We're building compact particle-therapy rooms, and the first hospital wants to treat patients as soon as its room is ready. We need a robotic patient positioner that hangs from the ceiling, so the floor stays free for staff and imaging. Plan on ten a year. The patient gets on at one spot, is carried to the beam and is lined up there. Those spots are 5.5 m apart along the room. The couch surface should be no higher than 1.0 m for getting on and about 1.2 m at the beam. There it must turn the patient through 180° and tilt 5° either way.

Patients weigh up to 200 kg, and the arm must carry 300 kg at its end, couch included. The couch needs at least 1.8 m by 500 mm of surface, with the first metre from the head end free of metal. It mustn't sag more than 2 mm there under a 2,000 N patient lying spread out. Our positioning bars drop into 12 mm holes 566 mm apart across the couch, in steps of 140 mm. We want to return to a position within 0.5 mm. With a patient aboard, no joint turns faster than 6° a second. If the power fails, the couch stays where it is.

The structural ceiling is 2,903 mm above the floor. Halfway between the two spots we have a patch 3.0 m long and 2.2 m wide. Whatever is fixed up there must leave 2.0 m of headroom, and the building engineer allows 3.3 t without the patient. Supply is 400 V three-phase. The room has stray neutrons when the beam is on, and staff wipe everything down daily.

# The design

**What the patient asks of the arm**

The couch is carried near its foot end so that its head end stays clear of metal. With 510 mm behind the mount and 1,490 mm ahead of it, the middle of a 2.0 m couch lies 490 mm off the wrist. I take the full 300 kg there. That gives 300 × 9.81 × 0.49 = 1.44 kN m on the two tilting wrist axes. At 6° a second the accelerations are small, so holding the load sizes the drives.

**A short rail or a longer arm**

The arm has a swivel (A1), a shoulder 500 mm out (A2), a 1,150 mm upper arm, a 1,000 mm forearm from the elbow (A3) and a three-axis wrist (A4 to A6). With the surface at 1.2 m and 5° of tilt in hand it reaches 2.44 m from the swivel. At 1.0 m, with the couch level, it reaches 2.33 m. From one fixed point that spans 4.77 m, which is 0.73 m short.

A longer arm would need about 0.37 m more reach. The payload alone would then add 300 × 9.81 × 0.37 = 1.1 kN m at the shoulder, which has only 0.5 kN m to spare. So the arm hangs from a carriage with 1,360 mm of travel, and the span becomes 6.1 m. A 2,690 mm housing hides the rail.

**Holding the shoulder up**

At full reach the payload acts 2.64 m from A2: 300 × 9.81 × 2.64 = 7.8 kN m. The links add an estimated 4.7, making 12.5 kN m. The motor gives 36 N m × 256 × 0.85 = 7.8 kN m, so it can't hold this continuously. A larger drive could, but it would hang more mass from the ceiling and run hot just holding still.

A gas cylinder between column and upper arm carries part of the load. Near full reach it pushes 25 kN at a 209 mm lever, or 5.2 kN m, which leaves 7.3 for the motor. If the gas leaks, a pressure switch stops the robot, and the larger of the motor's two brakes holds 60 × 256 = 15.4 kN m alone.

**The other axes**

- **A3:** it holds 300 × 9.81 × 1.49 = 4.4 kN m plus about 1.0 for forearm and wrist, against 6.0 rated.
- **A4 and A5:** they hold 1.44 of 1.6 kN m with the couch level, and nearly all of it at 5° of tilt, because the load sits about 0.6 m above the wrist.
- **A1 and A6:** they stand upright in use, so they mostly accelerate the load. They are rated 4.9 and 1.0 kN m.
- **Rail:** it needs little force when level. Its pinion has a 40 mm pitch radius, so the gearbox's 400 N m gives 10 kN at peak.

All six arm reducers are bought cycloidal units with their own main bearings, which also carry the tipping moments. Every motor has a brake and a resolver. A resolver is only windings, which suits a room with neutrons.

On A2 and A3 a single failed brake would let the patient's weight move the couch. Their motors therefore have a second brake of 40 N m, which makes them 40 mm longer. It holds 40 × 256 = 10.2 kN m at A2, against 7.3, and 40 × 240 = 9.6 kN m at A3, against 5.4.

**A slim wrist under the couch**

A 260 mm motor on the wrist's cheek would end 390 mm from its middle, beyond the edge of a 600 mm couch. So the three wrist motors sit behind the elbow, where they also counterweight the forearm. Three nested shafts run forward, and mitre gears and belts turn the corners.

A belt could break between a motor's brake and the patient. A4 and A5 therefore have a second brake on the reducer's input, which holds at least 12 × 185 = 2.2 kN m. A tilt sensor under the couch sets the brakes if its angle and the resolvers disagree.

**Links and the ceiling beam**

Column, upper arm, base and wrist fork are sand-cast ductile iron. At ten a year a pattern is affordable, and casting gives hollow shapes that would take much welding. The forearm is cast aluminium A356 because its mass loads both elbow and shoulder. The upper arm's waist is about 276 by 136 mm with 18 mm walls. The payload's 5.9 kN m there gives about 7 MPa, so stiffness decides its size, not strength.

The beam is two 200 × 350 × 12.5 mm box girders in S355, welded to cross members and ceiling plates. It is stress-relieved before both rail pads are milled in one set-up, since welding would pull them out of line. The stretched arm tips the carriage with about 18 kN m. The size 45 blocks stand 760 mm apart across the rails and 660 mm along them. With the arm diagonal, tipping and weight together put about 22 kN on one block. Four hooks catch the carriage if a guide fails. Twenty-four M24 anchors hold the beam. Those on the loaded side see about 4 kN each on average, and those nearest the carriage about twice that.

**Stops past the controller's limits**

A1, A2, A3 and A5 meet polyurethane buffers 2° past their ranges. A1 turns more than a full circle, so a horn drags a pin to either end of a slot. At the elbow the peak torque meets a dog at 195 mm radius: 15 kN m / 0.195 m = 77 kN. The dog's foot therefore sits in a milled slot instead of relying on screws alone.

**Couch and covers**

The couch top is a bought carbon-fibre sandwich, 2,000 × 600 × 60 mm. An aluminium plate, an adapter and a six-axis force sensor join it to the flange. The sensor lets the controller correct for the patient's weight.

The shaped covers are thermoformed ABS, 4 mm on the arm, 5 mm on the carriage and 6 mm on the deep ceiling housing. The tools are cheap enough for ten sets a year, and the large radii wipe clean.

**Cables**

The cables for carriage and arm leave two sockets on the beam and cross in an energy chain. The arm's cables drop through the hollow A1 reducer. One of them, and a signal cable from the feedback board, loop round A2 and run inside the upper arm to the forearm. One 24 mm hose stays visible round the wrist, because it must follow A4 to A6.

**Building and servicing it**

Beam, carriage and housing go up first, then base and column as one unit. The upper arm follows, and then the forearm with its wrist, built on the bench. The balancer is pinned empty and filled afterwards. Two screws free the near forearm cover, and with it four motors, their belts and the terminal box. The rail's grease points are reached through the slot with a bellows peeled back.

**Check against the brief**

The model doesn't yet have the changes that this section asks for: it still shows the 85% pressure switch, the weaker brakes on A4 and A5, 200° on A6 with the shorter loop of hose, only one brake on A6, and the elbow dog 25 mm thick in a slot 10 mm deep.

- **300 kg at the flange:** not shown, as thin margins rest on estimated weights. A2 uses 7.3 of 7.8 kN m, but 12.5 − 0.85 × 5.2 = 8.1 before the pressure switch opens at 85% of the gas. At 5° of tilt A3 uses 5.5 of 6.0, and A4 and A5 nearly all of their 1.6. Before release the links must be weighed and the switch set higher to suit; if that isn't enough, the gas spring or those drives must grow.
- **200 kg patient:** met lying down, with 200 × 9.81 × 0.49 = 0.96 kN m plus 0.1 for the couch top, of 1.6 on A4 and A5; missed for someone sitting on the head end if a brake fails. Sitting there asks 2,000 × 1.49 = 3.0 kN m plus the same 0.1, above A4's and A5's rating, so patients get on near the middle with the brakes set. Some will sit there all the same, so the controller keeps the brakes set until the force sensor reads no more than the rated load's 1.44 kN m, which must be proven at commissioning. The two on each axis hold 2 × 2.2 = 4.4, but one alone would slip, so before release all four must hold at least 3,100 / 185 = 16.8 N m instead of 12. Whether such brakes fit in the motors and the forearm has to be checked. In the hand a place has to be worked out, because only about 5 mm of metal is left between the brake and the bore of the A6 shaft.
- **5.5 m between spots:** met, 6.1 m.
- **Surface at 1.0 m or lower:** met; at 915 mm the arm still clears the floor by 206 mm.
- **180° turn:** just met for a spot near the couch's middle, with 200° on A6. Missed for a head treatment at full span: the arm must then swing round the beam as well, which leaves about 140°. Before release A6 must therefore turn further than 200°, with a longer loop of hose; how far, whether couch and hose then clear the arm, and whether its 2.44 m of reach is enough with the couch crosswise, has to be worked out.
- **5° tilt:** met, as long as the forearm dips no more than 17°.
- **Couch surface and metal-free metre:** met, 2,000 × 600 mm and 1,210 mm. The last 205 mm at the foot end are a plate that stands 8 mm proud, with two small lugs ahead of it, so the mattress that comes with the couch, which isn't drawn, is hollowed underneath to even that out.
- **Sag of 2 mm:** met by calculation for the couch top, with a stiffness of 2 × 10¹¹ N mm²: 1 N/mm × 1,210⁴ / (8 × 2 × 10¹¹) = 1.3 mm in bending, about 1.4 with shear. The arm's own sag is to be measured.
- **Positioning bars:** met; holes at 70 mm pitch, every second one used.
- **Return within 0.5 mm:** to be tested.
- **6° a second:** set in the controller, to be tested.
- **Holding without power:** met by brake torque, but missed at A6 if its brake or belt fails. The rail, A1 and A6 have one brake each, so those need regular tests, and so does each brake of a pair. A6's brake lies behind a belt, so if that belt breaks while the couch is tilted, the couch can turn. Before release A6 must get a second brake, on the reducer's input, so that no single failed brake or belt lets the patient's weight move the couch; A1 and the rail, which weight doesn't drive, keep one each. At 5° of tilt the rated load asks only 1.44 × sin 5° = 0.13 kN m of it, or 1 N m at the input, but the free length of that shaft runs in the hand's oil. Where the brake and its lead can go has to be worked out, and the hand should grow no longer, because a higher load would soon take A4 and A5 past their 1.6 kN m at 5° of tilt.
- **Ceiling patch and headroom:** met, 2,690 × 1,914 mm, with 2,300 mm under the housing and about 2,030 mm under the carriage's cover. Only the swivelling arm hangs lower.
- **3.3 t:** met at an estimated 2.9 t.
- **400 V supply:** met.
- **Neutrons and daily wiping:** to be tested. The feedback board sits on the column, but the force and tilt sensors lie right under the couch, so their makers must state the dose they stand. ABS must suit the disinfectant, and the bellows' pleats must wipe clean.
- **Ready with the room:** not shown. The hospital has to give its date, and a schedule must fit in the open changes, the tests and approval as a medical device.

Two weak spots remain. The sensor's skirt would touch the wrist covers before A5 reaches its buffers, so with the couch on the safety controller keeps A5 within ±112°, which must be proven at commissioning. A full-force elbow stop also bears on 25 × 10 mm of the aluminium slot's side: 77 kN / 250 mm² = 308 MPa, less what the screws' grip takes, where A356 yields at about 165. The slot must therefore be made deeper or the dog thicker, and it needs inspecting after such a stop.

design.py (build123d, millimetres) builds the pieces and their assembly, and ends with product, the parts list, where each made piece names the folder of its shop programs. Its other words: bodies: what moves as one, the first standing still; joins: how the copies of a body hold; joints: a tree, each at 0 in the pose drawn; flexible: thin and springy; stops: copies that meet at the end of a range; loops: pins that close a linkage; couples: gears, screws, belts and cables; followers: pushed along until they touch; cables: drawn only; order: each copy with the way it comes from, and how far; show: about six seconds of the product at work; stands: false if it is held, hung or bolted down; mounted: what a wall, door or bench holds; pushed: stays until it is moved on; slings: cloth or cord fast to two bodies; bends: pressed aside as the other moves; in_place: wound, tied or threaded where it sits; carries: the load of its use; yearly: how many are made in a year; spec: the ratings, loads, sizes and flows of such a product; turn: leaves its place by turning; aside: pushed off its place meanwhile; drives: what moves each axis; tools: tool points with their payload; unit: two parts of one bought reducer or screw; tolerances: datums, sizes and fits that matter, by piece. Part 1 of 6:

FILE: design.py
"""Ceiling-hung patient positioner: a rail, a six-axis arm under formed covers, and a couch top."""
import math
from bisect import bisect
from functools import cache
from itertools import accumulate
from typing import NamedTuple

from build123d import *


# Axes. Each link of the arm is drawn from its side: X along it, Y up, Z toward the motor side.
DATUM = 206  # z = 0 lies at the lowest point of the hanging arm, so far above the room's floor
SHOULDER_HEIGHT, SHOULDER_OUT = 1580 - DATUM, 500
UPPER_LENGTH, FORE_LENGTH, FORE_OFFSET, HAND_LENGTH = 1150, 1000, 20, 240
A1_ANGLE, A2_ANGLE, A3_ANGLE = 30, -65.5, 57.5
A5_ANGLE = 90 - A2_ANGLE - A3_ANGLE
A1_RANGE, A2_RANGE, A3_RANGE, A4_RANGE, A5_RANGE, A6_RANGE = (-185, 185), (-140, -5), (-120, 155), (-350, 350), (-122, 122), (-350, 350)

# Covers. An outline is a belt round circles (x, y, radius); a level is (z, outline, blend).
WALL = 4
RIM = 0.1  # a formed rim is trimmed so far short of its seam
ROOM_PAST = 12  # how far the room in a shell runs past its rim
HOUSING_Z, HOUSING_DEPTH, HOUSING_WALL = 2300 - DATUM, 590, 6  # the wall that so deep a draw leaves
HOUSING_MIDDLE, HOUSING_LENGTH, HOUSING_SEAM = -172, 2690, -258
HOUSING_LEVELS = [(0, 0, 957, 60, 0), (330, 9, 945, 60, 235), (HOUSING_DEPTH, 18, 800, 60, 40)]  # depth, end's lean, half width, corner, blend
SLOT_LENGTH, SLOT_WIDTH, SLOT_CORNER = 2100, 910, 30
SEAM_GAP = 2
CARRIAGE_COVER_Z, CARRIAGE_WALL = HOUSING_Z - 6, 5
CARRIAGE_LEVELS = [  # its underside is flat, with no plinth round the swivel
    (0, [(480, 403, 55), (-633, 403, 55), (-633, -403, 55), (480, -403, 55)], 0),
    (118, [(345, 313, 140), (-618, 389, 64), (-618, -389, 64), (345, -313, 140)], 14),
    (256, [(150, 140, 290), (-490, 305, 120), (-490, -305, 120), (150, -140, 290)], 58)]
DISH_TOP, DISH_BOTTOM, DISH_RADIUS, DISH_FLAT, DISH_BAND = 446, 385, 455, 405, 32
SHOULDER_SPLIT = -60
DISH_WINDOW = (-240, 290, 254)  # from, to, reach toward the motor side
SHOULDER_LEVELS = [
    (SHOULDER_SPLIT, [(487, 2, 216), (400, 70, 265), (130, 440, 140), (-170, 440, 115), (130, 330, 405)], 0),
    (235, [(488, 2, 206), (400, 70, 250), (130, 440, 120), (-160, 440, 100), (160, 320, 380)], 75),
    (338, [(486, 0, 186), (400, 70, 205), (110, 410, 90), (-120, 440, 85), (250, 300, 325)], 20)]
MOTOR_BOSS_LEVELS = [
    (338, [(486, 5, 158), (385, 88, 156)], 0),
    (338, [(487, 3, 140), (385, 88, 135)], 14),
    (414, [(502, -2, 92), (494, 4, 92)], 12)]
REAR_LOBE_LEVELS = [
    (SHOULDER_SPLIT, [(-360, 150, 100), (20, 120, 75), (20, 450, 70), (-300, 450, 70)], 0),
    (110, [(-290, 153, 96), (20, 120, 69), (20, 450, 64), (-250, 450, 66)], 95),
    (285, [(-170, 156, 88), (20, 122, 60), (20, 450, 58), (-140, 450, 60)], 42)]
BALANCER_COVER_OUTLINE = [(-325, 290, 90), (-105, 225, 312), (90, 5, 150), (420, 300, 80)]
BALANCER_COVER_DEPTH, BALANCER_COVER_MOUTH, BALANCER_COVER_ANGLE = 336, (-5, -125), 49
RIM_SCREWS = [(218, 0), (248, 0), (255, 140)]  # round the cover's large arc, and on along its tangent
RIM_LUG, RIM_LUG_GAP, HARNESS_SLOT = (20, 20, 20), 0.9, 22
# Rows: x, from, to, half height, fullness (2 is an ellipse).
UPPER_COVER_ROWS = [(-283, 155, 400, 283, 4), (20, 155, 400, 283, 4), (200, 156, 400, 256, 4), (400, 165, 398, 212, 4), (620, 182, 394, 195, 4),
                    (850, 193, 392, 194, 4), (1130, 193, 392, 204, 4), (1355, 193, 392, 205, 4)]
UPPER_COVER_WINDOWS, ELBOW_NOTCH = (256, 184), (242, 37)  # radii at A2 and A3; the notch's radius and half angle
ROD_SLOT, HARNESS_PORT, HARNESS_PORT_AT = (-275, 95, 252, 304), 50, (-15, 280)
FORE_COVER_ROWS = [(-738, -262, 122, 128, 3), (-640, -275, 134, 140, 3.1), (-430, -288, 148, 155, 3.2), (-150, -292, 168, 158, 3.2), (70, -290, 176, 158, 3),
                   (250, -282, 174, 157, 2.6), (340, -250, 174, 156, 2.4), (410, -190, 174, 155, 2.2), (480, -152, 175, 155, 2.1), (580, -140, 175, 155, 2), (680, -135, 175, 155, 2), (800, -135, 175, 155, 2)]
FORE_TAIL_ROUND, FORE_TAIL_LEAN = 75, 9
TOP_CAP_SEAT, TOP_CAP_ANGLE = (-655, 100), 5.6
TOP_CAP_ROWS = [(-22, -106, 106, 112, 2.7), (150, -106, 106, 114, 2.7), (290, -102, 102, 108, 2.7), (450, -97, 97, 88, 2.6), (600, -82, 82, 50, 2.4), (770, -52, 52, 22, 2.2)]
LOW_CAP_SEAT, LOW_CAP_ANGLE = (-712, -170), -22
LOW_CAP_ROWS = [(-27, -125, 125, 68, 2.2), (130, -128, 128, 62, 2.2), (210, -113, 113, 40, 2.2), (312, -78, 78, 20, 2.2)]
ELBOW_MOTOR_AT = (-84, -30)
ELBOW_CAP_Z, ELBOW_WINDOW = 98, 157.7
ELBOW_CAP_LEVELS = [(0, 158, 0), (66, 156.5, 12), (394, 124, 10)]  # z, radius, blend
FORE_COVER_END = 672
WRIST_SEAM, WRIST_NECK_RADIUS = -324, 155
WRIST_LEVELS = [(0, [(0, 0, 160), (-158, 0, 160)], 0), (192, [(0, 0, 155), (-154, 0, 153)], 60)]
WRIST_RECESS_LEVELS = [(192, [(35, 0, 60), (-175, 0, 60)], 0), (192, [(35, 0, 54), (-175, 0, 54)], 4), (187, [(35, 0, 42), (-175, 0, 42)], 4)]
WRIST_SLOT_END, WRIST_SLOT_HALF = -216, 112
CUP_HOLE, CUP_LENGTH, POST_D = 20, 25, 24
WASHERS = {6: (6.4, 18, 1.6), 8: (8.4, 24, 2)}  # ISO 7093, under screws that hold plastic
UPPER_CUPS, FORE_CUPS, FORE_POST, WRIST_CUP = (335, 825, 76), [(-224, 80), (250, -100)], (290, -100), (-132, 0)
KEY_HOLE, WRIST_FOOT, WRIST_FOOT_ANGLES = 14, (20, 36, 11), (45, -45)  # a foot's sleeve, pad and socket depth
SHOULDER_POSTS, BALANCER_POSTS, BACK_PLATE_STUDS = [(95, 140), (250, 285), (190, 345)], [(-170, 285), (175, 285)], [(-130, 345), (60, 60), (225, 230)]
BACK_PLATE_PORT = (-15, 300, 70)
SEAM_STRAP, SEAM_STRAP_DOWN, SEAM_SCREWS = (110, 40, 10), 40, 70
STRIP_WIDTH, STRIP_HEIGHT, UPPER_STRIP_Z, WRIST_STRIP_Z = 22, 13, -280, 123

# Rail. All of it lies behind the housing
BEAM_LENGTH, GIRDER, GIRDER_Y = 2560, (200, 350, 12.5), 330
CROSS_MEMBER, CROSS_PITCH = (200, 100, 10), 1100
CEILING_PLATE, CEILING_PLATE_Y, ANCHORS = (360, 640, 25), 405, (280, 410)  # the anchors stand evenly on both sides of a girder
PAD_Z, PAD_WIDTH, PAD_T, PAD_Y = HOUSING_Z + 200, 240, 28, 380
BEAM_TOP = PAD_Z + PAD_T + GIRDER[1]
RAIL_LENGTH, RAIL_WIDTH, RAIL_HEIGHT, RAIL_PITCH = 2350, 45, 38, 105  # size 45 profile rail, ISO 12090
BLOCK, BLOCK_HOLES, BLOCK_X = (171, 120, 60), (80, 100), 330
RACK_LENGTH, RACK_SIZE, RACK_MODULE, PINION_TEETH = 2000, 40, 4, 20
PINION_Y = PAD_Y + PAD_WIDTH / 2 + RACK_MODULE * (PINION_TEETH / 2 - 1)
PINION_GAP = 3  # between the pinion's face and the rail pad
END_STOP, END_STOP_X, END_STOP_SCREWS, BUFFER_DROP = (50, 100, 105), 1180, 64, 78
BUFFER, FLAT_BUFFER = (50, 50, 10, 18), (40, 15, 8, 10)  # diameter, height, and the thread and length of the stud
CARRIAGE, CARRIAGE_EAR, CARRIAGE_HOLE, SKIM = (900, 1120, 40), (300, 90), 150, 1
CARRIAGE_TOP = PAD_Z - BLOCK[2] + SKIM
RAIL_TRAVEL = [HOUSING_MIDDLE + way * (END_STOP_X - BUFFER[1] - CARRIAGE[0] / 2) for way in (-1, 1)]
HOOK, HOOK_LEG, HOOK_LIP, HOOK_X = (110, 120, 40), 55, 30, 380
DRIVE_BLOCK, DRIVE_PLATE, DRIVE_BLOCK_AT = (40, 100, 92), (250, 180, 20), (102, 40)
GEARBOX_D, GEARBOX_HEAD, GEARBOX_HEIGHT, GEARBOX_SPIGOT, GEARBOX_SHAFT = 130, 120, 190, 110, 40
HANGER_D, HANGER_Y, HANGER_X, HANGER_STUD = 25, 700, 130, (12, 40)
HANGER_OFFSETS = (-CROSS_PITCH - HANGER_X, -HANGER_X, HANGER_X, CROSS_PITCH + HANGER_X)
CARRIAGE_POST, CARRIAGE_POST_AT = 30, (340, 200)
APRON_BAR, BELLOWS_WIDTH, BELLOWS_HEIGHT, BELLOWS_FOLDS, BELLOWS_LAP = (6, 900, 44), 950, 18, 46, 110
TRAY, TRAY_T, TRAY_X, TRAY_Z = (1200, 110, 130), 3, -700, PAD_Z - 14
CHAIN_X, CHAIN_Y, CHAIN_RISE, CHAIN_SPARE, CHAIN, CHAIN_ROOM, CHAIN_PITCH = -120, 172, 67, 20, (99, 36), (75, 26), 50
CHAIN_BEND_X = CHAIN_X + (RAIL_TRAVEL[0] - CHAIN_SPARE) / 2  # the bend rolls half as far as the carriage; the spare length covers the buffer's stroke
BRACKET_T, BRACKET_FOOT, BRACKET_LEG, BRACKET_EYE = 5, 55, (-140, -62), (52, 14, 28)
CHAIN_LANES, CABLE_GRIP, GRIP_SCREWS = [(20, -26), (20, -4.5), (10, 11.5), (10, 22.5), (7, 32)], (20, 80, 44), (30, 20)  # a lane: its cable's diameter and place
EARTH_AT, EARTH_BOSS, LUG = (150, 60), (30, 20), (16, 28, 2)
SOCKET_PLATE, SOCKET_PLATE_T, SOCKET_PLATE_AT, SOCKET = (60, 170, 195), 5, (300, 63), (110, 44, 20)  # an angle: foot, width, leg

# Cast links
DRAFT, END_DRAFT, STOCK, LEAD_IN = 1.5, 1.1, 4, 0.8
BASE_WALL, BASE_RADIUS, BASE_FOOT, BASE_FLANGE = 21, 286, 345, 35
BASE_BOLTS = 638
COLUMN_TOP, COLUMN_DISC, COLUMN_WEB, COLUMN_PAD_Z, COLUMN_WALL = 450, (205, 45), (-20, 5), 25, 20
COLUMN_OUTLINE = [(SHOULDER_OUT, 0, 188), (150, 402, 40), (-160, 402, 40), (-250, 170, 65)]
COLUMN_PAN, COLUMN_PAN_HEIGHT = [(SHOULDER_OUT, 0, 186), (118, 402, 38), (72, 402, 38), (110, 120, 75)], (60, 130)
COLUMN_PADS, COLUMN_BORE, COLUMN_WINDOW, MOTOR_NOTCH = (156, 167), 84, (-62, 28, 265, 385), 24
PAN_WALL_X, PAN_PORT_Z, TRUNK_PORT, SWITCH_PORT = 32, 30, 328, 292
A1_MOTOR_AT, A1_MOTOR_PAD, BORE_DEPTH = (-100, -128), 30, 75
A1_MOTOR_TURN, A2_MOTOR_TURN, A3_MOTOR_TURN = -45, 90, 180
BALANCER_HOLLOW, BALANCER_REACH = (38, 26, -135, 32), 476
BALANCER_PIVOT, BALANCER_ARM, BALANCER_Z, BALANCER_BOSS = (-250, 170), 228, -278, (58, 48, -205)
BALANCER_D, BALANCER_BODY, BALANCER_ROD, BALANCER_EYE, PIN_D = 110, 440, 36, (68, 40), 35
COLUMN_RIB, COLUMN_RIB_Z = [(*BALANCER_PIVOT, 62), (215, 65, 16)], -56  # takes the balancer's thrust, which stands off the web
COLUMN_STAY = [(-272, 190, 32), (-162, 410, 34)]  # a second rib, up the web's rear edge, ties the balancer's boss to the A1 disc
TAIL_SPIGOT, ARM_SPIGOT, PIN_HEAD, SEAT_PAST = (55, 54), (32, 45), (44, 8), 2
PRESSURE_SWITCH, PRESSURE_PORT = (24, 45), (110, 53)
UPPER_FACES, UPPER_PARTING, UPPER_WALL = (-222, -358), -245, 18
UPPER_HUBS, UPPER_WAIST, UPPER_RING, UPPER_OPENING, UPPER_LUG = (184, 182), (640, 138, 1500), 250, 110, (36, -212, -257)
UPPER_SEAT, RING_FLANGE, PINION_WAY, NOSE_BORE = 28, 42, 52, 40
FORE_SECTIONS = [(-240, 390, 160, 20), (-205, 390, 160, 20), (-120, 300, 164, 0), (50, 284, 170, 0), (200, 194, 170, 16), (460, 172, 170, 20), (555, 250, 248, 20), (615, 250, 248, 20)]  # x, height, width, middle
FORE_WALLS = (24, 24, 16, 18, 13, 13, 26, 29)
FORE_PAD_Z, FORE_PADS, FORE_RIB, FORE_PORT = 100, (126, 132), (125, 335, -205, 10), (70, 64)
FORK_FLANGE, FORK_BOX, FORK_CHEEK, FORK_BORE = (-320, -298, 92), (-172, 52), (108, 130), 88
FORK_OUTLINE = [(0, 0, 124), (-290, 36, 18), (-290, -36, 18)]
HAND_BALL, HAND_FLAT, HAND_FLAT_END = 100, 50, 112

# Overtravel stops. Each meets a polyurethane buffer so many degrees past the controller's range.
OVERTRAVEL = 2
# A1 turns more than once round: a horn on the column drags a pin to either end of a slot
TRACK, TRACK_T, TRACK_SCREWS = (232, 350, 40), 25, (-33.75, -11.25, 11.25, 33.75)  # radii and half angle
DRAG_RADIUS, DRAG_D, DRAG_SLEEVE, DRAG_COLLAR, DRAG_PLAY = 300, 32, (56, 36), 8, 0.6
HORN, HORN_TIP, HORN_HALF = (150, 335, 395, 446), (275, 475), 25
DRAG_PAST = math.radians(A1_RANGE[1] + OVERTRAVEL - 180)
DRAG_TRAVEL = round((HORN_HALF + DRAG_SLEEVE[0] / 2) / math.cos(DRAG_PAST) + DRAG_RADIUS * math.tan(DRAG_PAST))
# A3: a dog on the forearm meets either end of a wedge on the upper arm.
WEDGE, WEDGE_HORN, WEDGE_T, WEDGE_SCREWS, WEDGE_DOWELS = (179, 217), (238, 184, 203), 60, (166, 180, 194), (157, 203)  # radii; the horn's radius and the angles of its ramp
DOG_RADIUS, DOG_SEAT_Z, DOG_FOOT, DOG_POST, DOG_T, DOG_PAD = 195, -90, (130, 24), (68, 40, 70, 100), 25, (42, 166)  # the post: root, tip, end of its taper, height
DOG_BOSS = (20, -64)  # radius and top: it backs the dog's screw that enters the forearm's thin wall
DOG_ANGLE, DOG_SWING = -sum(A3_RANGE) / 2, (A3_RANGE[1] - A3_RANGE[0]) / 2 + OVERTRAVEL
# A5: the hand's rim meets a buffer on either side of a nose between the fork's cheeks
NOSE_FACE, NOSE_HALF = (110, 152), 24  # from and to, along the hand
# A2: two ears on the upper arm's ring meet a wall on the column. An ear's heel bears on a shoulder, so its screws take no shear.
STOP_EAR_ANGLES, STOP_EAR_SEAT, STOP_EAR_Z, STOP_EAR_T = (117, -27), 234, -140, 25  # the ears are screwed on, not cast on
STOP_EAR_FOOT, STOP_EAR_HORN, STOP_EAR_SCREWS, STOP_BUFFER_AT = (25, 96), (88, 44), 68, 63
STOP_EAR_HEEL, STOP_EAR_TAIL = 6, 33  # the heel's radius; how many degrees the ramp runs round the ring
STOP_WALL_ANGLES, STOP_WALL_CIRCLE, STOP_WALL_T, STOP_WALL_Z = (131, 174), 616, 44, -150

# Wrist drive
MOTOR_PITCH = 115
BELT_CASE_DEPTH, BELT_CASE_FLOOR, BELT_POCKET, MOTOR_PLATE_T, MOTOR_SPACER = 60, 20, 108, 12, 75
MOTOR_FACE = FORE_SECTIONS[0][0] - BELT_CASE_DEPTH - MOTOR_PLATE_T
A5_BELT_X, A4_BELT_X = MOTOR_FACE + 14, MOTOR_FACE + 33
BEVEL_X, SHAFT_D, CROSS_SHAFT_LENGTH = -225, 17, 152
LARGE_MITRE, SMALL_MITRE = (3, 25, 28, 56, 48), (2, 22, 16, 34, 27)  # module, teeth, front and back from the apex, hub
OUTER_SHAFT, MIDDLE_SHAFT, INNER_SHAFT = (45, 35, A4_BELT_X, 606), (30, 21, A5_BELT_X, 739), (SHAFT_D, 0, MOTOR_FACE - 22, 758)  # diameter, bore, from, to
NEEDLES = {OUTER_SHAFT: (37, 20, -1), MIDDLE_SHAFT: (23, 15, 1)}  # seats of HK3020, and of HK1712 with its seal: bore, depth, which end
SEAL_WIDTH, SEAL_ROOM, NEEDLE_SEAL, CIRCLIP = 7, 8, 3, (28.6, 1.6, 1.5)  # DIN 3760; DIN 471: groove, its width, the ring's thickness
STEADY_X, STEADY_LENGTH = 200, 20  # a bush at mid-span of each inner shaft lifts its whirling speed over 7000 rpm; they run at 3900
BRAKE, BRAKE_CIRCLE, BRAKE_GRIP, BRAKE_LEAD = (104, 20), 92, 14, (180, 8)  # the lead's groove in the hand: angle and size
O_RING, O_RING_GROOVE, OIL_PLUG = (80, 2.5), (80, 116, 119.4), 8
CARTRIDGE_D, CARTRIDGE_FLANGE, CARTRIDGE_FROM = 84, (116, 6), 58
TRUNNION_D, TRUNNION_FROM, FORK_BEARING = 64, 38, (65, 100, 18)
TRUNNION_PRESS, TRUNNION_GROOVE, TRUNNION_SCREW, TRUNNION_MOUTH = 0.07, (58, 50, 60.2), (10, 25), (80, 92)  # it stays tight in the hand to 110 C
BELT_PITCH, MOTOR_BELT, WRIST_BELT = 5, (56, 18, 15, MOTOR_PITCH), (40, 30, 25, BEVEL_X)  # teeth and width of the pulleys, width of the belt, centres
NEAR_PULLEY_Z, FAR_PULLEY_Z, BELT_BACK = 151, -169, 1.75
MOTOR_SLIDE, MOTOR_PLATE_HALF, SLIDE_SPOTS = 5, 56, [(73, 68), (73, -68), (183, 0)]  # the A4 and A5 motors slide so far to take on and tighten their belts
GAUGE_WINDOW, SPACER_BORE, SPACER_SPIGOT = (16, 54), 70, 4
TENSIONER, TENSIONER_AT, ECCENTRIC, CHEEK_SPACER = (40, 10, 39), (-146, -44), 5, (10.5, 20, 12)  # the roller's diameter, from, to
KEY, FULL_KEY, LOW_KEY = (14, 5), (5, 3), (3, 1.9)  # length and width; height and seat to DIN 6885-1 and, on hollow shafts, 6885-3
SET_SCREW, SMALL_SET_SCREW = (5, 10), (4, 5)  # ISO 4026
PRESS, HUB_PLAY, SPIGOT_PLAY = 0.06, 0.03, 0.12

# Couch.
COUCH_LENGTH, COUCH_WIDTH, COUCH_TAIL, COUCH_SKIN, COUCH_DEPTH = 2000, 600, 510, 6, 54
TRAY_WIDTH, TRAY_END, TAIL_PLATE, LATCH, LATCH_X = 516, 6, (205, 8), (16, 44, 12), 113
INDEX_PITCH, INDEX_D, INDEX_X = 70, 12, 283
TOOL_FLANGE_D, TOOL_FLANGE_T, TOOL_BORE, TOOL_CIRCLE = 200, 20, 100, 160  # ISO 9409-1-160
SENSOR_D, SENSOR_HEIGHT = 250, 65
ADAPTER_HEIGHT, SKIRT = 116, (290, 4, 75)
COUCH_PLATE, COUCH_PLATE_CORNER, INSERT_ROWS = (440, 560, 20), 30, (340, 500)
HOSE_BOX, HOSE_BOX_AT, HOSE_D, GLAND, GLAND_X = (175, 50, 86), (186, 70), 24, (36, 27), -62
TILT_SENSOR, TILT_SENSOR_AT = (76, 30, 58), (176, 124)
BOARD, BOARD_BOX, BOARD_BOX_AT = (120, 84, 1.6), (144, 108, 36), (222, 178)
TERMINAL_BOX, COLUMN_BOX_AT, FOREARM_BOX, FORE_BOX_AT = (100, 70, 50), (112, 316), (160, 100, 80), (230, -165)


class Reducer(NamedTuple):
    """A cycloidal unit. Its carrier's face lies on z = 0."""
    length: float
    carrier: float
    body: float
    outside: float
    flange: tuple
    case_bolts: tuple  # circle, count, thread, tapped
    carrier_bolts: tuple  # circle, angles or count, thread, tapped
    dowels: tuple
    bore: float = 0
    input_at: tuple = (0, 0)
    dowel_circle: float = 0  # if not the bolts'
    notch: float = 90  # where the case's mastering notch lies; the carrier's lies at 90


class Motor(NamedTuple):
    """A servo motor. Its flange lies on z = 0 and its shaft points down."""
    square: float
    corner: float
    length: float
    cap: float
    flange: float
    spigot: float
    circle: float
    thread: int
    shaft: tuple


# Reducers and motors
A1 = Reducer(140, 410, 460, 540, (60, 100), (500, 16, 16, True), (360, (-60, -40, -20, 20, 40, 60, 80, 100, 120, 140, 160), 16, False), (30, 150), 80, A1_MOTOR_AT, notch=90 - A1_ANGLE)
A2 = Reducer(170, 330, 380, 480, (60, 100), (436, 20, 16, False), (280, range(15, 360, 30), 16, True), (0, 180), notch=0)
A3 = Reducer(155, 250, 290, 345, (80, 115), (318, 16, 12, True), (214, (-150, -120, -90, -60, -30, 0, 30, 60, 90, 120), 16, False), (-105, 75), 64, (ELBOW_MOTOR_AT[0], -ELBOW_MOTOR_AT[1]))
A4 = Reducer(100, 176, 200, 244, (40, 65), (222, 12, 10, False), (148, (58, 79, 101, 122, 238, 259, 281, 302), 12, True), (0, 180))
A5 = Reducer(100, 170, 196, 238, (80, 92), (217, 12, 10, False), (136, 8, 12, False), (45, 225))  # its screws straddle the hand's oil bore
A6 = Reducer(75, 140, 168, 208, (35, 55), (188, 12, 8, False), (76, range(15, 360, 30), 10, True), (90, 270), dowel_circle=120, notch=0)
MAIN_MOTOR = Motor(190, 118, 270, 56, 18, 180, 215, 12, (32, 58))
HOLDING_MOTOR = MAIN_MOTOR._replace(length=310)  # A2 and A3 carry the patient's weight, so their motors have a second brake
WRIST_MOTOR = Motor(108, 68, 220, 40, 14, 95, 115, 8, (24, 50))
INPUT_PROUD = 2  # the A6 input runs through its carrier and stands on the anvil while its bearing is pressed on
DOWEL, DOWEL_OVER, SHANK_OVER = (10, 24), 0.012, 0.02  # a dowel is m6, a diamond pin's shank p6
DIAMOND_LAND, DIAMOND_WIDTH = 1.2, 7  # a dowel or a pilot locates a piece, and a diamond pin clocks it
CLOSE_HEAD, EASY_HEAD = 9.95, 9.8  # a diamond pin's head; the easy one is for holes that lie far apart in a bought unit
MASTERING_NOTCH = (4, 2)  # a gauge drops into the notches of carrier and case with A2 at -90 and the other axes at 0


# Where the links stand.
ROOM = Location()
COLUMN = Pos(0, 0, SHOULDER_HEIGHT) * Rot(0, 0, A1_ANGLE) * Rot(90, 0, 0)
UPPER = COLUMN * Pos(SHOULDER_OUT, 0, 0) * Rot(0, 0, A2_ANGLE)
FORE = UPPER * Pos(UPPER_LENGTH, 0, 0) * Rot(0, 0, A3_ANGLE)
WRIST = FORE * Pos(FORE_LENGTH, FORE_OFFSET, 0)
HAND = WRIST * Rot(0, 0, A5_ANGLE)
FLANGE = Pos(WRIST.position) * Pos(0, 0, HAND_LENGTH)
COUCH = FLANGE * Pos(0, 0, SENSOR_HEIGHT + ADAPTER_HEIGHT + COUCH_PLATE[2])
FLIP = Rot(180, 0, 0)
TOP_CAP = Pos(*TOP_CAP_SEAT) * Rot(0, 0, TOP_CAP_ANGLE) * Rot(-90, 0, 0)
LOW_CAP = Pos(*LOW_CAP_SEAT) * Rot(0, 0, LOW_CAP_ANGLE) * Rot(90, 0, 0)
BALANCER_COVER = Pos(*BALANCER_COVER_MOUTH, SHOULDER_SPLIT - WALL) * Rot(0, 0, BALANCER_COVER_ANGLE) * FLIP
HOUSING = Pos(0, 0, HOUSING_Z + HOUSING_DEPTH) * FLIP
DISH = COLUMN * Pos(0, DISH_TOP) * Rot(90, 0, 0)
FORE_AXIS = FORE * Pos(0, FORE_OFFSET) * Location(Plane.YZ)
BASE = Pos(0, 0, SHOULDER_HEIGHT + COLUMN_TOP + A1.flange[1]) * Rot(0, 0, A1_ANGLE)
A1_GEAR = Location(Plane((0, COLUMN_TOP, 0), (1, 0, 0), (0, 1, 0)))
A2_GEAR = Pos(SHOULDER_OUT, 0, -COLUMN_PAD_Z) * FLIP
A3_GEAR = Pos(0, 0, -FORE_PAD_Z) * FLIP
A4_GEAR = Location(Plane((FORK_FLANGE[0], 0, 0), (0, 0, 1), (-1, 0, 0)))
A5_GEAR = Pos(0, 0, HAND_FLAT)
A6_GEAR = Location(Plane((HAND_LENGTH - TOOL_FLANGE_T, 0, 0), (0, 0, 1), (-1, 0, 0)))
RAIL_GEAR = Pos(0, PINION_Y, CARRIAGE_TOP + DRIVE_BLOCK[2] + DRIVE_PLATE[2])
RAIL_MOTOR = Location(Plane((GEARBOX_HEAD / 2, 0, GEARBOX_HEIGHT), (0, 1, 0), (1, 0, 0)))
ON_FLOOR = (Align.CENTER, Align.CENTER, Align.MIN)


def polar(radius, angle, about=(0, 0)):
    return about[0] + radius * math.cos(math.radians(angle)), about[1] + radius * math.sin(math.radians(angle))


def inset(circles, by):
    return [(x, y, r - by) for x, y, r in circles]


def oblong(x0, x1, y0, y1, r):
    """The outline of a rectangle with round corners."""
    return [(x1 - r, y1 - r, r), (x0 + r, y1 - r, r), (x0 + r, y0 + r, r), (x1 - r, y0 + r, r)]


def belt_points(circles, z=0):
    """Start, middle and end of each arc of a belt laid anticlockwise round circles, each with its direction."""
    leave = [math.atan2(y1 - y0, x1 - x0) - math.acos((r0 - r1) / math.hypot(x1 - x0, y1 - y0)) for (x0, y0, r0), (x1, y1, r1) in zip(circles, circles[1:] + circles[:1])]
    points = []
    for (x, y, r), a, b in zip(circles, leave[-1:] + leave[:-1], leave):
        sweep = (b - a) % math.tau - (math.tau if r < 0 else 0)
        points += [(Vector(x + r * math.cos(t), y + r * math.sin(t), z), Vector(-math.sin(t), math.cos(t))) for t in (a, a + sweep / 2, a + sweep)]
    return points


def belt_wire(points):
    return Wire([edge for k in range(0, len(points), 3) for edge in (Edge.make_three_point_arc(*points[k:k + 3]), Edge.make_line(points[k + 2], points[(k + 3) % len(points)]))])


def outline(circles, z=0):
    return Face(belt_wire([p for p, _ in belt_points(circles, z)]))


def tub_sides(levels, wall):
    """The faces that run from level to level, blended at each, moved in by wall; and their first and last rim."""
    z, circles, blend = levels[-1]
    rings = [belt_points(c, h) for h, c, _ in levels] + [belt_points(inset(circles, blend), z)]
    rises = [(q - p).normalized() for (p, _), (q, _) in zip(rings[0], rings[1])]
    rim = [p - along.cross(rise).normalized() * wall for (p, along), rise in zip(rings[0], rises)]
    if wall and levels[0][0] != levels[1][0]:
        rim = [p + rise * ((levels[0][0] - ROOM_PAST - p.Z) / rise.Z) for p, rise in zip(rim, rises)]
    first = last = belt_wire(rim)
    faces = []
    for before, ring, after, (_, _, blend) in zip(rings, rings[1:], rings[2:], levels[1:]):
        wires = []
        for t in (0, 0.25, 0.5, 0.75, 1):
            points = []
            for (a, way_a), (p, way), (b, way_b) in zip(before, ring, after):
                come, go, turn = (p - a).normalized() * blend, (b - p).normalized() * blend, math.radians((p - a).get_angle(b - p))
                along = way + (way_a - way) * ((1 - t) ** 2 * blend / (p - a).length) + (way_b - way) * (t * t * blend / (b - p).length)
                normal = along.cross(come * math.sin((1 - t) * turn) + go * math.sin(t * turn)).normalized()
                points.append(p + (go * (1 - math.cos(t * turn)) - come * (1 - math.cos((1 - t) * turn))) / (1 - math.cos(turn)) - normal * wall)
            wires.append(belt_wire(points))
        faces += Shell.make_loft([last, wires[0]], ruled=True).faces() + Shell.make_loft(wires).faces()
        last = wires[-1]
    return faces, first, last


def tub(levels, wall=0, boss=None):
    """A drafted body along Z through levels, with a boss or recess blended into its top. With wall: the room inside it."""
    faces, rim, top = tub_sides(levels, wall)
    if boss:
        more, foot, crown = tub_sides(boss, wall)
        faces += [*more, Face(top, [foot]), Face(crown)]
    else:
        faces.append(Face(top))
    return Solid(Shell([*faces, Face(rim)])).fix()


def even(rows, stations):
    """Rows at even steps, on curves that pass through the given ones and never overshoot them."""
    steps = [math.hypot(b[0] - a[0], max(abs(v - u) for u, v in zip(a[1:4], b[1:4]))) ** 0.75 for a, b in zip(rows, rows[1:])]
    rates = [[(v - u) / h for u, v in zip(a, b)] for a, b, h in zip(rows, rows[1:], steps)]
    slopes = [rates[0], *([2 * p * q / (p + q) if p * q > 0 else 0 for p, q in zip(a, b)] for a, b in zip(rates, rates[1:])), rates[-1]]
    out = []
    for i in stations:
        s, k = i * sum(steps) / stations[-1], 0
        while k < len(steps) - 1 and s > steps[k]:
            s, k = s - steps[k], k + 1
        t, h = s / steps[k], steps[k]
        out.append([(1 + 2 * t) * (1 - t) ** 2 * a + t * (1 - t) ** 2 * h * p + t * t * (3 - 2 * t) * b + t * t * (t - 1) * h * q for a, b, p, q in zip(rows[k], rows[k + 1], slopes[k], slopes[k + 1])])
    return out


def nose(row, depth, barrel):
    """Rows that close an end over depth: a dome that keeps the section's fullness, or a barrel about Y."""
    x, y0, y1, high, n = row
    y, out = (y0 + y1) / 2, []
    for angle in (3, 8, 15, 25, 38, 52, 66, 78, 90) if barrel else (max(6, 230 / high), 30, 42, 54, 66, 78, 90):
        along, f = polar(1, angle)
        wide = (1 - along ** n) ** (1 / n) if barrel else f
        out.append((x + depth * (1 - along), y + (y0 - y) * wide, y + (y1 - y) * wide, high * f, 2.6 + (n - 2.6) * f if barrel else n))
    return out


def arch(x, y0, y1, high, n, draft=3, count=12):
    """Points at even steps over half a section, from y1 to y0, leaning in from the parting by the draft."""
    y, half, fine = (y0 + y1) / 2, (y1 - y0) / 2, []
    for k in range(401):
        across, up = polar(1, k * 180 / 400)
        rise = abs(up) ** (2 / n) * (0 < k < 400)
        fine.append((y + (half - math.tan(math.radians(draft)) * high * rise) * math.copysign(abs(across) ** (2 / n), across), high * rise))
    run = [0, *accumulate(map(math.dist, fine, fine[1:]))]
    spots = [(min(bisect(run, s := run[-1] * k / count), 400) - 1, s) for k in range(count + 1)]
    return [Vector(x, *fine[i]) + (Vector(x, *fine[i + 1]) - Vector(x, *fine[i])) * ((s - run[i]) / (run[i + 1] - run[i])) for i, s in spots]


def hull_net(rows, start, end=None, barrel=False, lean=0, stations=range(30)):
    """The sections of a half body. start, end: how deep its ends are rounded; lean: degrees that its start leans forward."""
    rows = nose(rows[0], start, barrel) + rows[1:-1] + (nose(rows[-1], -end, barrel)[::-1] if end else rows[-1:])
    fade = lambda x: max(0, 1 - (x - rows[0][0]) / (4 * start)) ** 2
    return [[p + Vector((p.Y - rows[0][1]) * math.tan(math.radians(lean)) * fade(p.X), 0, 0) for p in arch(*row)] for row in even(rows, stations)]


def hull(net, wall=0):
    """A smooth half body on z = 0, lofted through its sections. With wall: the room inside it."""
    wires, skin = [], wall and hull(net).faces().sort_by(SortBy.AREA)[-1]
    for k, row in enumerate(net):
        back, ahead = net[max(k - 1, 0)], net[min(k + 1, len(net) - 1)]
        way = lambda a, p, b: sum(((v - u).normalized() for u, v in ((a, p), (p, b)) if u is not v), Vector())
        end, lean = (k == len(net) - 1) - (k == 0), (row[0].X - row[-1].X) / (row[0].Y - row[-1].Y)
        normals = [skin.normal_at(p) if wall and (lean or not end) else way(row[max(i - 1, 0)], p, row[min(i + 1, len(row) - 1)]).cross(way(back[i], p, ahead[i])).normalized() for i, p in enumerate(row)]
        points = [p - n * wall for p, n in zip(row, normals)]
        for rim in (points[0], points[-1]):
            rim.Z = min(rim.Z, 0) - 0.5
        points += [points[i] + Vector(normals[i].X, normals[i].Y, -ROOM_PAST) for i in (-1, 0)]
        if end:
            points = [Vector(row[0].X + (p.Y - row[0].Y) * lean - end * wall, p.Y, p.Z) for p in points]
        wires.append(Wire([Edge.make_spline(points[:-2], parameters=list(range(len(row)))), *Wire.make_polygon([*points[-3:], points[0]], close=False).edges()]))
    return Solid.make_loft(wires).split(Plane.XY.offset(-ROOM_PAST * bool(wall)))


def drafted(circles, z_from, z_to, blend=3):
    """A cast body with that outline at the parting z_from, drafted toward z_to, and a round edge there."""
    height = abs(z_to - z_from)
    body = tub([(0, circles, 0), (height, inset(circles, height * math.tan(math.radians(DRAFT))), blend)])
    return Pos(0, 0, z_from) * (body if z_to > z_from else body.mirror(Plane.XY))


def boss(at, radius, z_from, z_to, tip=None, grow=False):
    """A drafted round boss, or with grow a drafted hole."""
    height = abs(z_to - z_from)
    tip = tip or radius + height * math.tan(math.radians(DRAFT)) * (1 if grow else -1)
    return Solid.make_cone(radius, tip, height, Plane((*at, z_from), z_dir=(0, 0, z_to - z_from)))


def drafted_ends(x0, x1):
    """What lies between two end faces that lean in from the parting on both sides."""
    lean = 300 * math.tan(math.radians(END_DRAFT))
    corners = [(x0, 0), (x0 + lean, -300), (x1 - lean, -300), (x1, 0), (x1 - lean, 300), (x0 + lean, 300)]
    return Solid.extrude(Face(Wire.make_polygon([(x, -400, z) for x, z in corners])), (0, 800, 0))


def rod(d, z_from, z_to, at=(0, 0), plane=Plane.XY):
    return plane * Solid.make_cylinder(d / 2, abs(z_to - z_from), Plane((*at, min(z_from, z_to))))


def block(x0, x1, y0, y1, z0, z1):
    return Solid.make_box(x1 - x0, y1 - y0, z1 - z0, Plane((x0, y0, z0)))


def prism(circles, z_from, z_to):
    return Solid.extrude(outline(circles, z_from), (0, 0, z_to - z_from))


def sector(inner, outer, start, end):
    a, b = ([polar(r, angle) for angle in (start, (start + end) / 2, end)] for r in (outer, inner))
    return Face(Wire([Edge.make_three_point_arc(*a), Edge.make_line(a[2], b[2]), Edge.make_three_point_arc(*b[::-1]), Edge.make_line(b[0], a[0])]))


def arc_slot(radius, width, middle, swing):
    with BuildSketch() as slot:
        add(sector(radius - width / 2, radius + width / 2, middle - swing, middle + swing))
        with Locations(circle_of(2 * radius, (middle - swing, middle + swing))):
            Circle(width / 2)
    return slot.sketch.face()


def chamfered(steps, chamfer, inside=False):
    """The (radius, z) points along steps (diameter, from, to), with a lead-in at each edge."""
    way, points = -1 if inside else 1, []
    for k, (d, z0, z1) in enumerate(steps):
        edge = [d and (j in (-1, len(steps)) or (d - steps[j][0]) * way > 0) for j in (k - 1, k + 1)]
        points += [(d / 2 - way * chamfer, z0), (d / 2, z0 + chamfer)] if edge[0] else [(d / 2, z0)]
        points += [(d / 2, z1 - chamfer), (d / 2 - way * chamfer, z1)] if edge[1] else [(d / 2, z1)]
    return points


class Turned(NamedTuple):
    """A round piece along Z: its outside and its bore as steps (diameter, from, to)."""
    outside: list
    bore: list = []
    chamfer: float = 0.5

    def section(self):
        inner = chamfered(self.bore or [(0, self.outside[0][1], self.outside[-1][2])], self.chamfer, True)
        return Face(Wire.make_polygon([(r, 0, z) for r, z in chamfered(self.outside, self.chamfer) + inner[::-1]]))


PITCH = {3: 0.5, 4: 0.7, 5: 0.8, 6: 1, 8: 1.25, 10: 1.5, 12: 1.75, 16: 2, 20: 2.5}
CLEAR = {3: 3.4, 4: 4.5, 5: 5.5, 6: 6.6, 8: 9, 10: 11, 12: 13.5, 16: 17.5, 20: 22}
HEAD = {3: 5.5, 4: 7, 5: 8.5, 6: 10, 8: 13, 10: 16, 12: 18, 16: 24, 20: 30}


class Holes(NamedTuple):
    """Like holes that enter a face. kind: drill, ream or tap."""
    plane: Plane
    spots: list
    d: float
    depth: float
    kind: str = "drill"
    through: bool = True
    fine: float = 0  # a thread's pitch, if it isn't coarse

    def pitch(self):
        return self.fine or PITCH.get(self.d, 0)

    def mouths(self):
        return [self.plane.from_local_coords(spot) for spot in self.spots]

    def places(self, lift=0):
        return [Location(self.plane) * Pos(*spot, lift) for spot in self.spots]

    def drill_depth(self):
        return self.depth + (0 if self.through else {"tap": 3 * self.pitch(), "ream": 0.6, "drill": 0}[self.kind])

    def cutters(self):
        core = {"tap": round(self.d - self.pitch() + 0.01, 1), "ream": self.d - 0.2, "drill": self.d}[self.kind] / 2
        floor = [(0, -self.depth)] if self.through else [(core, -self.depth), (core, -self.drill_depth())] * (self.kind != "drill") + [(0, -self.drill_depth() - core / math.tan(math.radians(59)))]
        cutter = Solid.revolve(Face(Wire.make_polygon([(r, 0, z) for r, z in [(0, 0), (self.d / 2, 0), (self.d / 2, -self.depth), *floor]])), 360, Axis.Z)
        return [place * cutter for place in self.places()]

    def threads(self):
        return [{"male": False, "d": self.d, "pitch": self.pitch(), "from": p, "to": p - self.plane.z_dir * self.depth} for p in self.mouths() if self.kind == "tap"]


def top(z):
    return Plane.XY.offset(z)


def clear(plane, spots, thread, depth):
    return Holes(plane, spots, CLEAR[thread], depth)


def tapped(plane, spots, thread, depth, through=False, fine=0):
    return Holes(plane, spots, thread, depth, "tap", through, fine)


def dowelled(plane, spots):
    return Holes(plane, spots, DOWEL[0], DOWEL[1] / 2 + 1, "ream", False)


def stud(d, length, fine=0):
    """The thread of a bought part that screws in toward -Z."""
    return [{"male": True, "d": d, "pitch": fine or PITCH[d], "from": [0, 0, 0], "to": [0, 0, -length]}]


def from_below(holes):
    """The same spots, entered from under their plane."""
    return holes._replace(plane=Plane(holes.plane.origin, holes.plane.x_dir, -holes.plane.z_dir), spots=[(x, -y) for x, y in holes.spots])


def drill(*groups):
    add([cutter for holes in groups for cutter in holes.cutters()], mode=Mode.SUBTRACT)


def circle_of(diameter, angles, about=(0, 0)):
    """Spots on a bolt circle; a number of them straddles the axes."""
    return [polar(diameter / 2, a, about) for a in ([(k + 0.5) * 360 / angles for k in range(angles)] if isinstance(angles, int) else angles)]


def grid(dx, dy, nx=2, ny=2, about=(0, 0)):
    return [(about[0] + (i - (nx - 1) / 2) * dx, about[1] + (j - (ny - 1) / 2) * dy) for j in range(ny) for i in range(nx)]


def flank(module, teeth, backlash, heights):
    """(radius, half angle) up an involute tooth of 20 degrees."""
    pitch, involute = module * teeth / 2, lambda a: math.tan(a) - a
    base = pitch * math.cos(math.radians(20))
    half = (math.pi * module / 2 - backlash) / (2 * pitch) + involute(math.radians(20))
    return [(r, math.degrees(half - involute(math.acos(min(1, base / r))))) for h in heights for r in [pitch + h * module]]


ROOT_FILLET = {-1.25: 0.33, -1.12: 0.13, -0.9: 0.04, -0.5: 0, 0: 0, 0.5: 0, 1: 0}  # what the hob leaves at each height, in modules


def gear_face(module, teeth):
    side, edges = [(r, a + math.degrees(root * module / r)) for (r, a), root in zip(flank(module, teeth, module / 20, ROOT_FILLET), ROOT_FILLET.values())], []
    for k in range(teeth):
        rise, fall, after = ([polar(r, 360 * (k + j) / teeth + way * a) for r, a in side] for j, way in ((0, -1), (0, 1), (1, -1)))
        edges += [Edge.make_spline([Vector(p) for p in rise]), Edge.make_line(rise[-1], fall[-1]), Edge.make_spline([Vector(p) for p in fall[::-1]]), Edge.make_line(fall[0], after[0])]
    return Face(Wire(edges))


def key_size(d):
    return FULL_KEY if d == SHAFT_D else LOW_KEY


def keyway(bore, z_from, z_to, width=KEY[1], depth=None):
    depth = depth or key_size(bore)[0] - key_size(bore)[1] + 0.2
    return block(0, bore / 2 + depth, -width / 2, width / 2, z_from, z_to)


def key_place(d, z):
    return Location(Plane((d / 2 - key_size(d)[1], 0, z), (0, 0, 1), (1, 0, 0)))


def beside_key(radius, z):
    """A plane on a hub, a quarter turn from its key."""
    return Plane((0, radius, z), (1, 0, 0), (0, 1, 0))


def set_screw_hole(bore, outside, z, size=SET_SCREW):
    return tapped(beside_key(outside / 2, z), [(0, 0)], size[0], (outside - bore) / 2 + 0.5, True)


def set_screw_place(bore, z, size=SET_SCREW):
    return Location(beside_key(bore / 2 + size[1], z))


# The skin: each cover's outer body, or with a wall the room inside it.
@cache
def housing_body(wall=0):
    ends = HOUSING_MIDDLE - HOUSING_LENGTH / 2, HOUSING_MIDDLE + HOUSING_LENGTH / 2
    return tub([(z, oblong(ends[0] + lean, ends[1] - lean, -half, half, corner), blend) for z, lean, half, corner, blend in HOUSING_LEVELS], wall)


@cache
def carriage_body(wall=0):
    return tub(CARRIAGE_LEVELS, wall)


@cache
def dish_body(wall=0):
    depth = DISH_TOP - DISH_BOTTOM
    with BuildPart() as dish:
        with BuildSketch(Plane.XZ) as section:
            Polygon((-20, -20), (DISH_RADIUS + 1, -20), (DISH_RADIUS - 2, DISH_BAND), (DISH_FLAT, depth), (-20, depth), align=None)
            fillet(section.vertices().filter_by(lambda v: v.X > 0 and v.Y > 0), 20)
            if wall:
                offset(amount=-wall)
            with Locations((0, -ROOM_PAST * bool(wall))):
                Rectangle(2 * DISH_RADIUS, 2 * depth, align=(Align.MIN, Align.MIN), mode=Mode.INTERSECT)
        revolve(axis=Axis.Z)
    return dish.part


@cache
def shoulder_body(wall=0):
    return tub(SHOULDER_LEVELS, wall, MOTOR_BOSS_LEVELS) + tub(REAR_LOBE_LEVELS, wall)


def balancer_cover_outline():
    spots = [(Plane(BALANCER_COVER).to_local_coords(Vector(x, y)), r) for x, y, r in BALANCER_COVER_OUTLINE[::-1]]
    return [(p.X, p.Y, r) for p, r in spots]

@cache
def balancer_cover_body(wall=0):
    return tub([(0, balancer_cover_outline(), 0), (BALANCER_COVER_DEPTH, inset(balancer_cover_outline(), 12), 50)], wall)


@cache
def upper_net():
    return hull_net(UPPER_COVER_ROWS, UPPER_COVER_ROWS[0][3], UPPER_COVER_ROWS[-1][3], barrel=True)


@cache
def upper_body(wall=0):
    return hull(upper_net(), wall)


@cache
def fore_net():
    return hull_net(FORE_COVER_ROWS, FORE_TAIL_ROUND, 100, lean=FORE_TAIL_LEAN, stations=[0, 0.3, *range(1, 40)])


@cache
def fore_body(wall=0):
    return hull(fore_net(), wall)


@cache
def elbow_cap_body(wall=0):
    (_, foot, _), (knee_z, knee, _), (top_z, top, blend) = ELBOW_CAP_LEVELS
    with BuildPart() as cap:
        with BuildSketch(Plane.XZ) as section:
            Polygon((-20, -knee_z), (2 * foot - knee, -knee_z), (knee, knee_z), (top, top_z), (-20, top_z), align=None)
            fillet(section.vertices().filter_by(lambda v: v.X > 0 and v.Y > knee_z + 1), blend)
            if wall:
                offset(amount=-wall)
            with Locations((0, -ROOM_PAST * bool(wall))):
                Rectangle(2 * foot, 2 * top_z, align=(Align.MIN, Align.MIN), mode=Mode.INTERSECT)
        revolve(axis=Axis.Z)
    return cap.part


@cache
def top_cap_body(wall=0):
    return hull(hull_net(TOP_CAP_ROWS, 94, 45), wall)


@cache
def low_cap_net():
    return hull_net(LOW_CAP_ROWS, 58, 35)


@cache
def low_cap_body(wall=0):
    return hull(low_cap_net(), wall)


@cache
def wrist_body(wall=0):
    with BuildPart() as body:
        with BuildSketch(Plane.YZ.offset(WRIST_SEAM - 30)):
            with Locations((0, -4)):
                Circle(WRIST_NECK_RADIUS - wall, align=Align.CENTER)
            with Locations((0, -ROOM_PAST * bool(wall))):
                Rectangle(400, 200, align=(Align.CENTER, Align.MIN), mode=Mode.INTERSECT)
        extrude(amount=220)
        add(tub(WRIST_LEVELS, wall, WRIST_RECESS_LEVELS))
    return body.part


# Covers.
FAR = 4000


def trim_rim(z=0):
    add(block(-FAR, FAR, -FAR, FAR, -FAR, z + RIM), mode=Mode.SUBTRACT)


def housing_holes(side):
    floor = clear(top(HOUSING_DEPTH), [(HOUSING_MIDDLE + x, y) for x in HANGER_OFFSETS if x * side > 0 for y in (-HANGER_Y, HANGER_Y)], 8, HOUSING_WALL)
    return [floor, *(clear(seam_plane(way), [(side * SEAM_SCREWS / 2, 0)], 6, HOUSING_WALL) for way in (1, -1))]


def seam_plane(way):
    (_, _, rim, *_), (depth, _, knee, *_) = HOUSING_LEVELS[:2]
    return Plane((HOUSING_SEAM, way * (rim + (knee - rim) * SEAM_STRAP_DOWN / depth), SEAM_STRAP_DOWN), (1, 0, 0), (0, way * depth, rim - knee))


SLOT = oblong(HOUSING_MIDDLE - SLOT_LENGTH / 2, HOUSING_MIDDLE + SLOT_LENGTH / 2, -SLOT_WIDTH / 2, SLOT_WIDTH / 2, SLOT_CORNER)


def housing_half(side):
    with BuildPart() as shell:
        add(housing_body())
        add(housing_body(HOUSING_WALL), mode=Mode.SUBTRACT)
        split(bisect_by=Plane((HOUSING_SEAM + side * SEAM_GAP / 2, 0, 0), z_dir=(side, 0, 0)))
        add(prism(SLOT, HOUSING_DEPTH - 20, HOUSING_DEPTH + 20), mode=Mode.SUBTRACT)
        drill(*(h._replace(plane=h.plane.offset(1), depth=h.depth + 2) for h in housing_holes(side)))
    return shell.part


def make_housing_front():
    return housing_half(1)


def make_housing_rear():
    return housing_half(-1)


def bar(size, *holes):
    """A plain bar or plate on z = 0, with its holes."""
    with BuildPart() as piece:
        Box(*size, align=ON_FLOOR)
        if holes:
            drill(*holes)
    return piece.part


SEAM_STRAP_HOLES = [tapped(top(SEAM_STRAP[2]), grid(SEAM_SCREWS, 0, 2, 1), 6, SEAM_STRAP[2], True)]


@cache
def make_seam_strap():
    return bar(SEAM_STRAP, *SEAM_STRAP_HOLES)


POST_SPOTS = grid(2 * CARRIAGE_POST_AT[0], 2 * CARRIAGE_POST_AT[1])
CARRIAGE_COVER_DEPTH, CARRIAGE_COVER_HOLE = CARRIAGE_LEVELS[-1][0], 2 * BASE_FOOT + 14


def carriage_cover_holes(side):
    return clear(top(CARRIAGE_COVER_DEPTH), [(x, y) for x, y in POST_SPOTS if y * side > 0], 8, CARRIAGE_WALL)


def carriage_half(side):
    with BuildPart() as shell:
        add(carriage_body())
        add(carriage_body(CARRIAGE_WALL), mode=Mode.SUBTRACT)
        split(bisect_by=Plane((0, side * SEAM_GAP / 2, 0), z_dir=(0, side, 0)))
        Cylinder(CARRIAGE_COVER_HOLE / 2, FAR, mode=Mode.SUBTRACT)
        drill(carriage_cover_holes(side))
    return shell.part


def make_carriage_cover_near():
    return carriage_half(1)


def make_carriage_cover_far():
    return carriage_half(-1)


DISH_SPLIT = SHOULDER_SPLIT + 1
DISH_OPENING = oblong(DISH_WINDOW[0], DISH_WINDOW[1], 2 * SHOULDER_SPLIT, DISH_WINDOW[2], 40)


def dish_half(side):
    with BuildPart() as shell:
        add(dish_body())
        add(dish_body(WALL), mode=Mode.SUBTRACT)
        split(bisect_by=Plane((0, DISH_SPLIT + side / 2, 0), z_dir=(0, side, 0)))
        if side > 0:
            add(prism(DISH_OPENING, 0, FAR), mode=Mode.SUBTRACT)
    return shell.part


def make_dish_near():
    return dish_half(1)


def make_dish_far():
    return dish_half(-1)


def make_shoulder_shell():
    with BuildPart() as shell:
        add(shoulder_body())
        add(shoulder_body(WALL), mode=Mode.SUBTRACT)
        trim_rim(SHOULDER_SPLIT)
        split(bisect_by=Plane((0, DISH_BOTTOM - RIM, 0), z_dir=(0, -1, 0)))
    return shell.part


STOP_WALL = [(*spot, STOP_WALL_T / 2) for spot in circle_of(STOP_WALL_CIRCLE, STOP_WALL_ANGLES, (SHOULDER_OUT, 0))]


def make_shoulder_back():
    with BuildPart() as plate:
        with BuildSketch():
            for circles in (SHOULDER_LEVELS[0][1], REAR_LOBE_LEVELS[0][1]):
                add(outline(circles))
            add(outline(BALANCER_COVER_OUTLINE).split(Plane(BALANCER_COVER_MOUTH, z_dir=polar(1, BALANCER_COVER_ANGLE + 90))))
            split(bisect_by=Plane((0, DISH_BOTTOM, 0), z_dir=(0, -1, 0)))
            add(outline(inset(STOP_WALL, -2)), mode=Mode.SUBTRACT)
            for at, d in [((SHOULDER_OUT, 0), A2.outside - 8), (BALANCER_PIVOT, 2 * BALANCER_BOSS[0] + 4), (BACK_PLATE_PORT[:2], BACK_PLATE_PORT[2]), *((spot, CLEAR[6]) for spot in BACK_PLATE_STUDS), *((spot, POST_D + 2) for spot in BALANCER_POSTS + SHOULDER_POSTS)]:
                with Locations(at):
                    Circle(d / 2, mode=Mode.SUBTRACT)
        extrude(amount=WALL, dir=(0, 0, 1))
    return plate.part


*BALANCER_CUPS, BALANCER_PORT = [tuple(Plane(BALANCER_COVER).to_local_coords(Vector(spot)))[:2] for spot in (*BALANCER_POSTS, HARNESS_PORT_AT)]
BALANCER_COVER_HOLES = [Holes(top(BALANCER_COVER_DEPTH), BALANCER_CUPS, CUP_HOLE, WALL), Holes(top(BALANCER_COVER_DEPTH), [BALANCER_PORT], HARNESS_PORT, WALL)]
RIM_LUGS = [Pos(*BALANCER_COVER_OUTLINE[1][:2], SHOULDER_SPLIT - WALL - RIM_LUG[1] / 2) * Rot(0, 0, angle) * Pos(BALANCER_COVER_OUTLINE[1][2] - WALL - RIM_LUG_GAP - RIM_LUG[2], along) * Location(Plane.YZ)
            for angle, along in RIM_SCREWS]
RIM_SEATS = [lug * Pos(0, 0, RIM_LUG[2] + WALL + 0.8 * RIM_LUG_GAP) for lug in RIM_LUGS]
RIM_HOLES = [clear(Plane(BALANCER_COVER.inverse() * place).offset(1), [(0, 0)], 6, WALL + 2) for place in RIM_SEATS]
RIM_LUG_THREAD = tapped(top(RIM_LUG[2]), [(0, 0)], 6, RIM_LUG[2], True)
HARNESS_WAY = [(BALANCER_PORT[0], y, HARNESS_SLOT / 2) for y in (BALANCER_PORT[1], HARNESS_SLOT)]  # the cover comes off without unplugging the harness


@cache
def make_rim_lug():
    return bar(RIM_LUG, RIM_LUG_THREAD)


def make_balancer_cover():
    with BuildPart() as shell:
        add(balancer_cover_body())
        add(balancer_cover_body(WALL), mode=Mode.SUBTRACT)
        trim_rim()
        split(bisect_by=Plane.XZ)
        add(prism(HARNESS_WAY, BALANCER_COVER_DEPTH - 2 * WALL, FAR), mode=Mode.SUBTRACT)
        drill(*BALANCER_COVER_HOLES, *RIM_HOLES)
    return shell.part


def upper_cover_holes(side):
    return [Holes(Plane((0, side * UPPER_COVER_ROWS[0][1], UPPER_CUPS[2]), (1, 0, 0), (0, -side, 0)), [(x, 0) for x in UPPER_CUPS[:2]], CUP_HOLE, 55)]


def elbow_notch():
    radius, half = ELBOW_NOTCH
    with BuildSketch() as notch:
        with Locations((UPPER_LENGTH, 0)):
            add(sector(UPPER_COVER_WINDOWS[1] - 20, radius, 180 - half, 180 + half))
        fillet(notch.vertices(), 10)
    return notch.sketch.face()


def upper_cover(side):
    """side 1 is the front half. Y runs through the arm, away from the motor side for the front half."""
    across = Plane((0, 0, 0), (1, 0, 0), (0, -1, 0))
    with BuildPart() as shell:
        add(upper_body())
        add(upper_body(WALL), mode=Mode.SUBTRACT)
        trim_rim()
        cuts = [rod(2 * r, 0, UPPER_PARTING - 20, (x, 0), across) for x, r in zip((0, UPPER_LENGTH), UPPER_COVER_WINDOWS)]
        cuts.append(across * Solid.extrude(elbow_notch(), (0, 0, UPPER_PARTING)))
        if side < 0:
            cuts.append(prism(oblong(*ROD_SLOT, 10), 0, FAR))
            cuts.append(rod(PIN_HEAD[0] + 4, -ROD_SLOT[3] - 6, -FAR, (0, BALANCER_ARM), across))
        cuts.append(rod(HARNESS_PORT, UPPER_FACES[1], -FAR, plane=across))
        add(cuts + upper_cover_holes(1)[0].cutters(), mode=Mode.SUBTRACT)
        if side < 0:
            mirror(about=Plane.XZ, mode=Mode.REPLACE)
    return shell.part


def make_upper_shell_front():
    return upper_cover(1)


def make_upper_shell_rear():
    return upper_cover(-1)


FORE_WINDOWS = {1: (ELBOW_MOTOR_AT, 2 * ELBOW_WINDOW), -1: ((0, 0), A3.body + 10)}
HOSE_PORT = oblong(500, 640, -16, 16, 15)


def fore_cover_holes(side):
    """For the screw cups; and in the far half, for the key that reaches the screw of the near half's post."""
    cups = Holes(top(160), [(x, side * y) for x, y in FORE_CUPS[:1 if side > 0 else 2]], CUP_HOLE, 28)
    return [cups] + [cups._replace(spots=[(FORE_POST[0], -FORE_POST[1])], d=KEY_HOLE)] * (side < 0)


def dog_notch(side=1):
    return Rot(0, 0, side * DOG_ANGLE) * outline(oblong(A3.body / 2 - 20, DOG_RADIUS + DOG_T / 2 + 4, -DOG_POST[0] / 2, DOG_POST[0] / 2, 10))
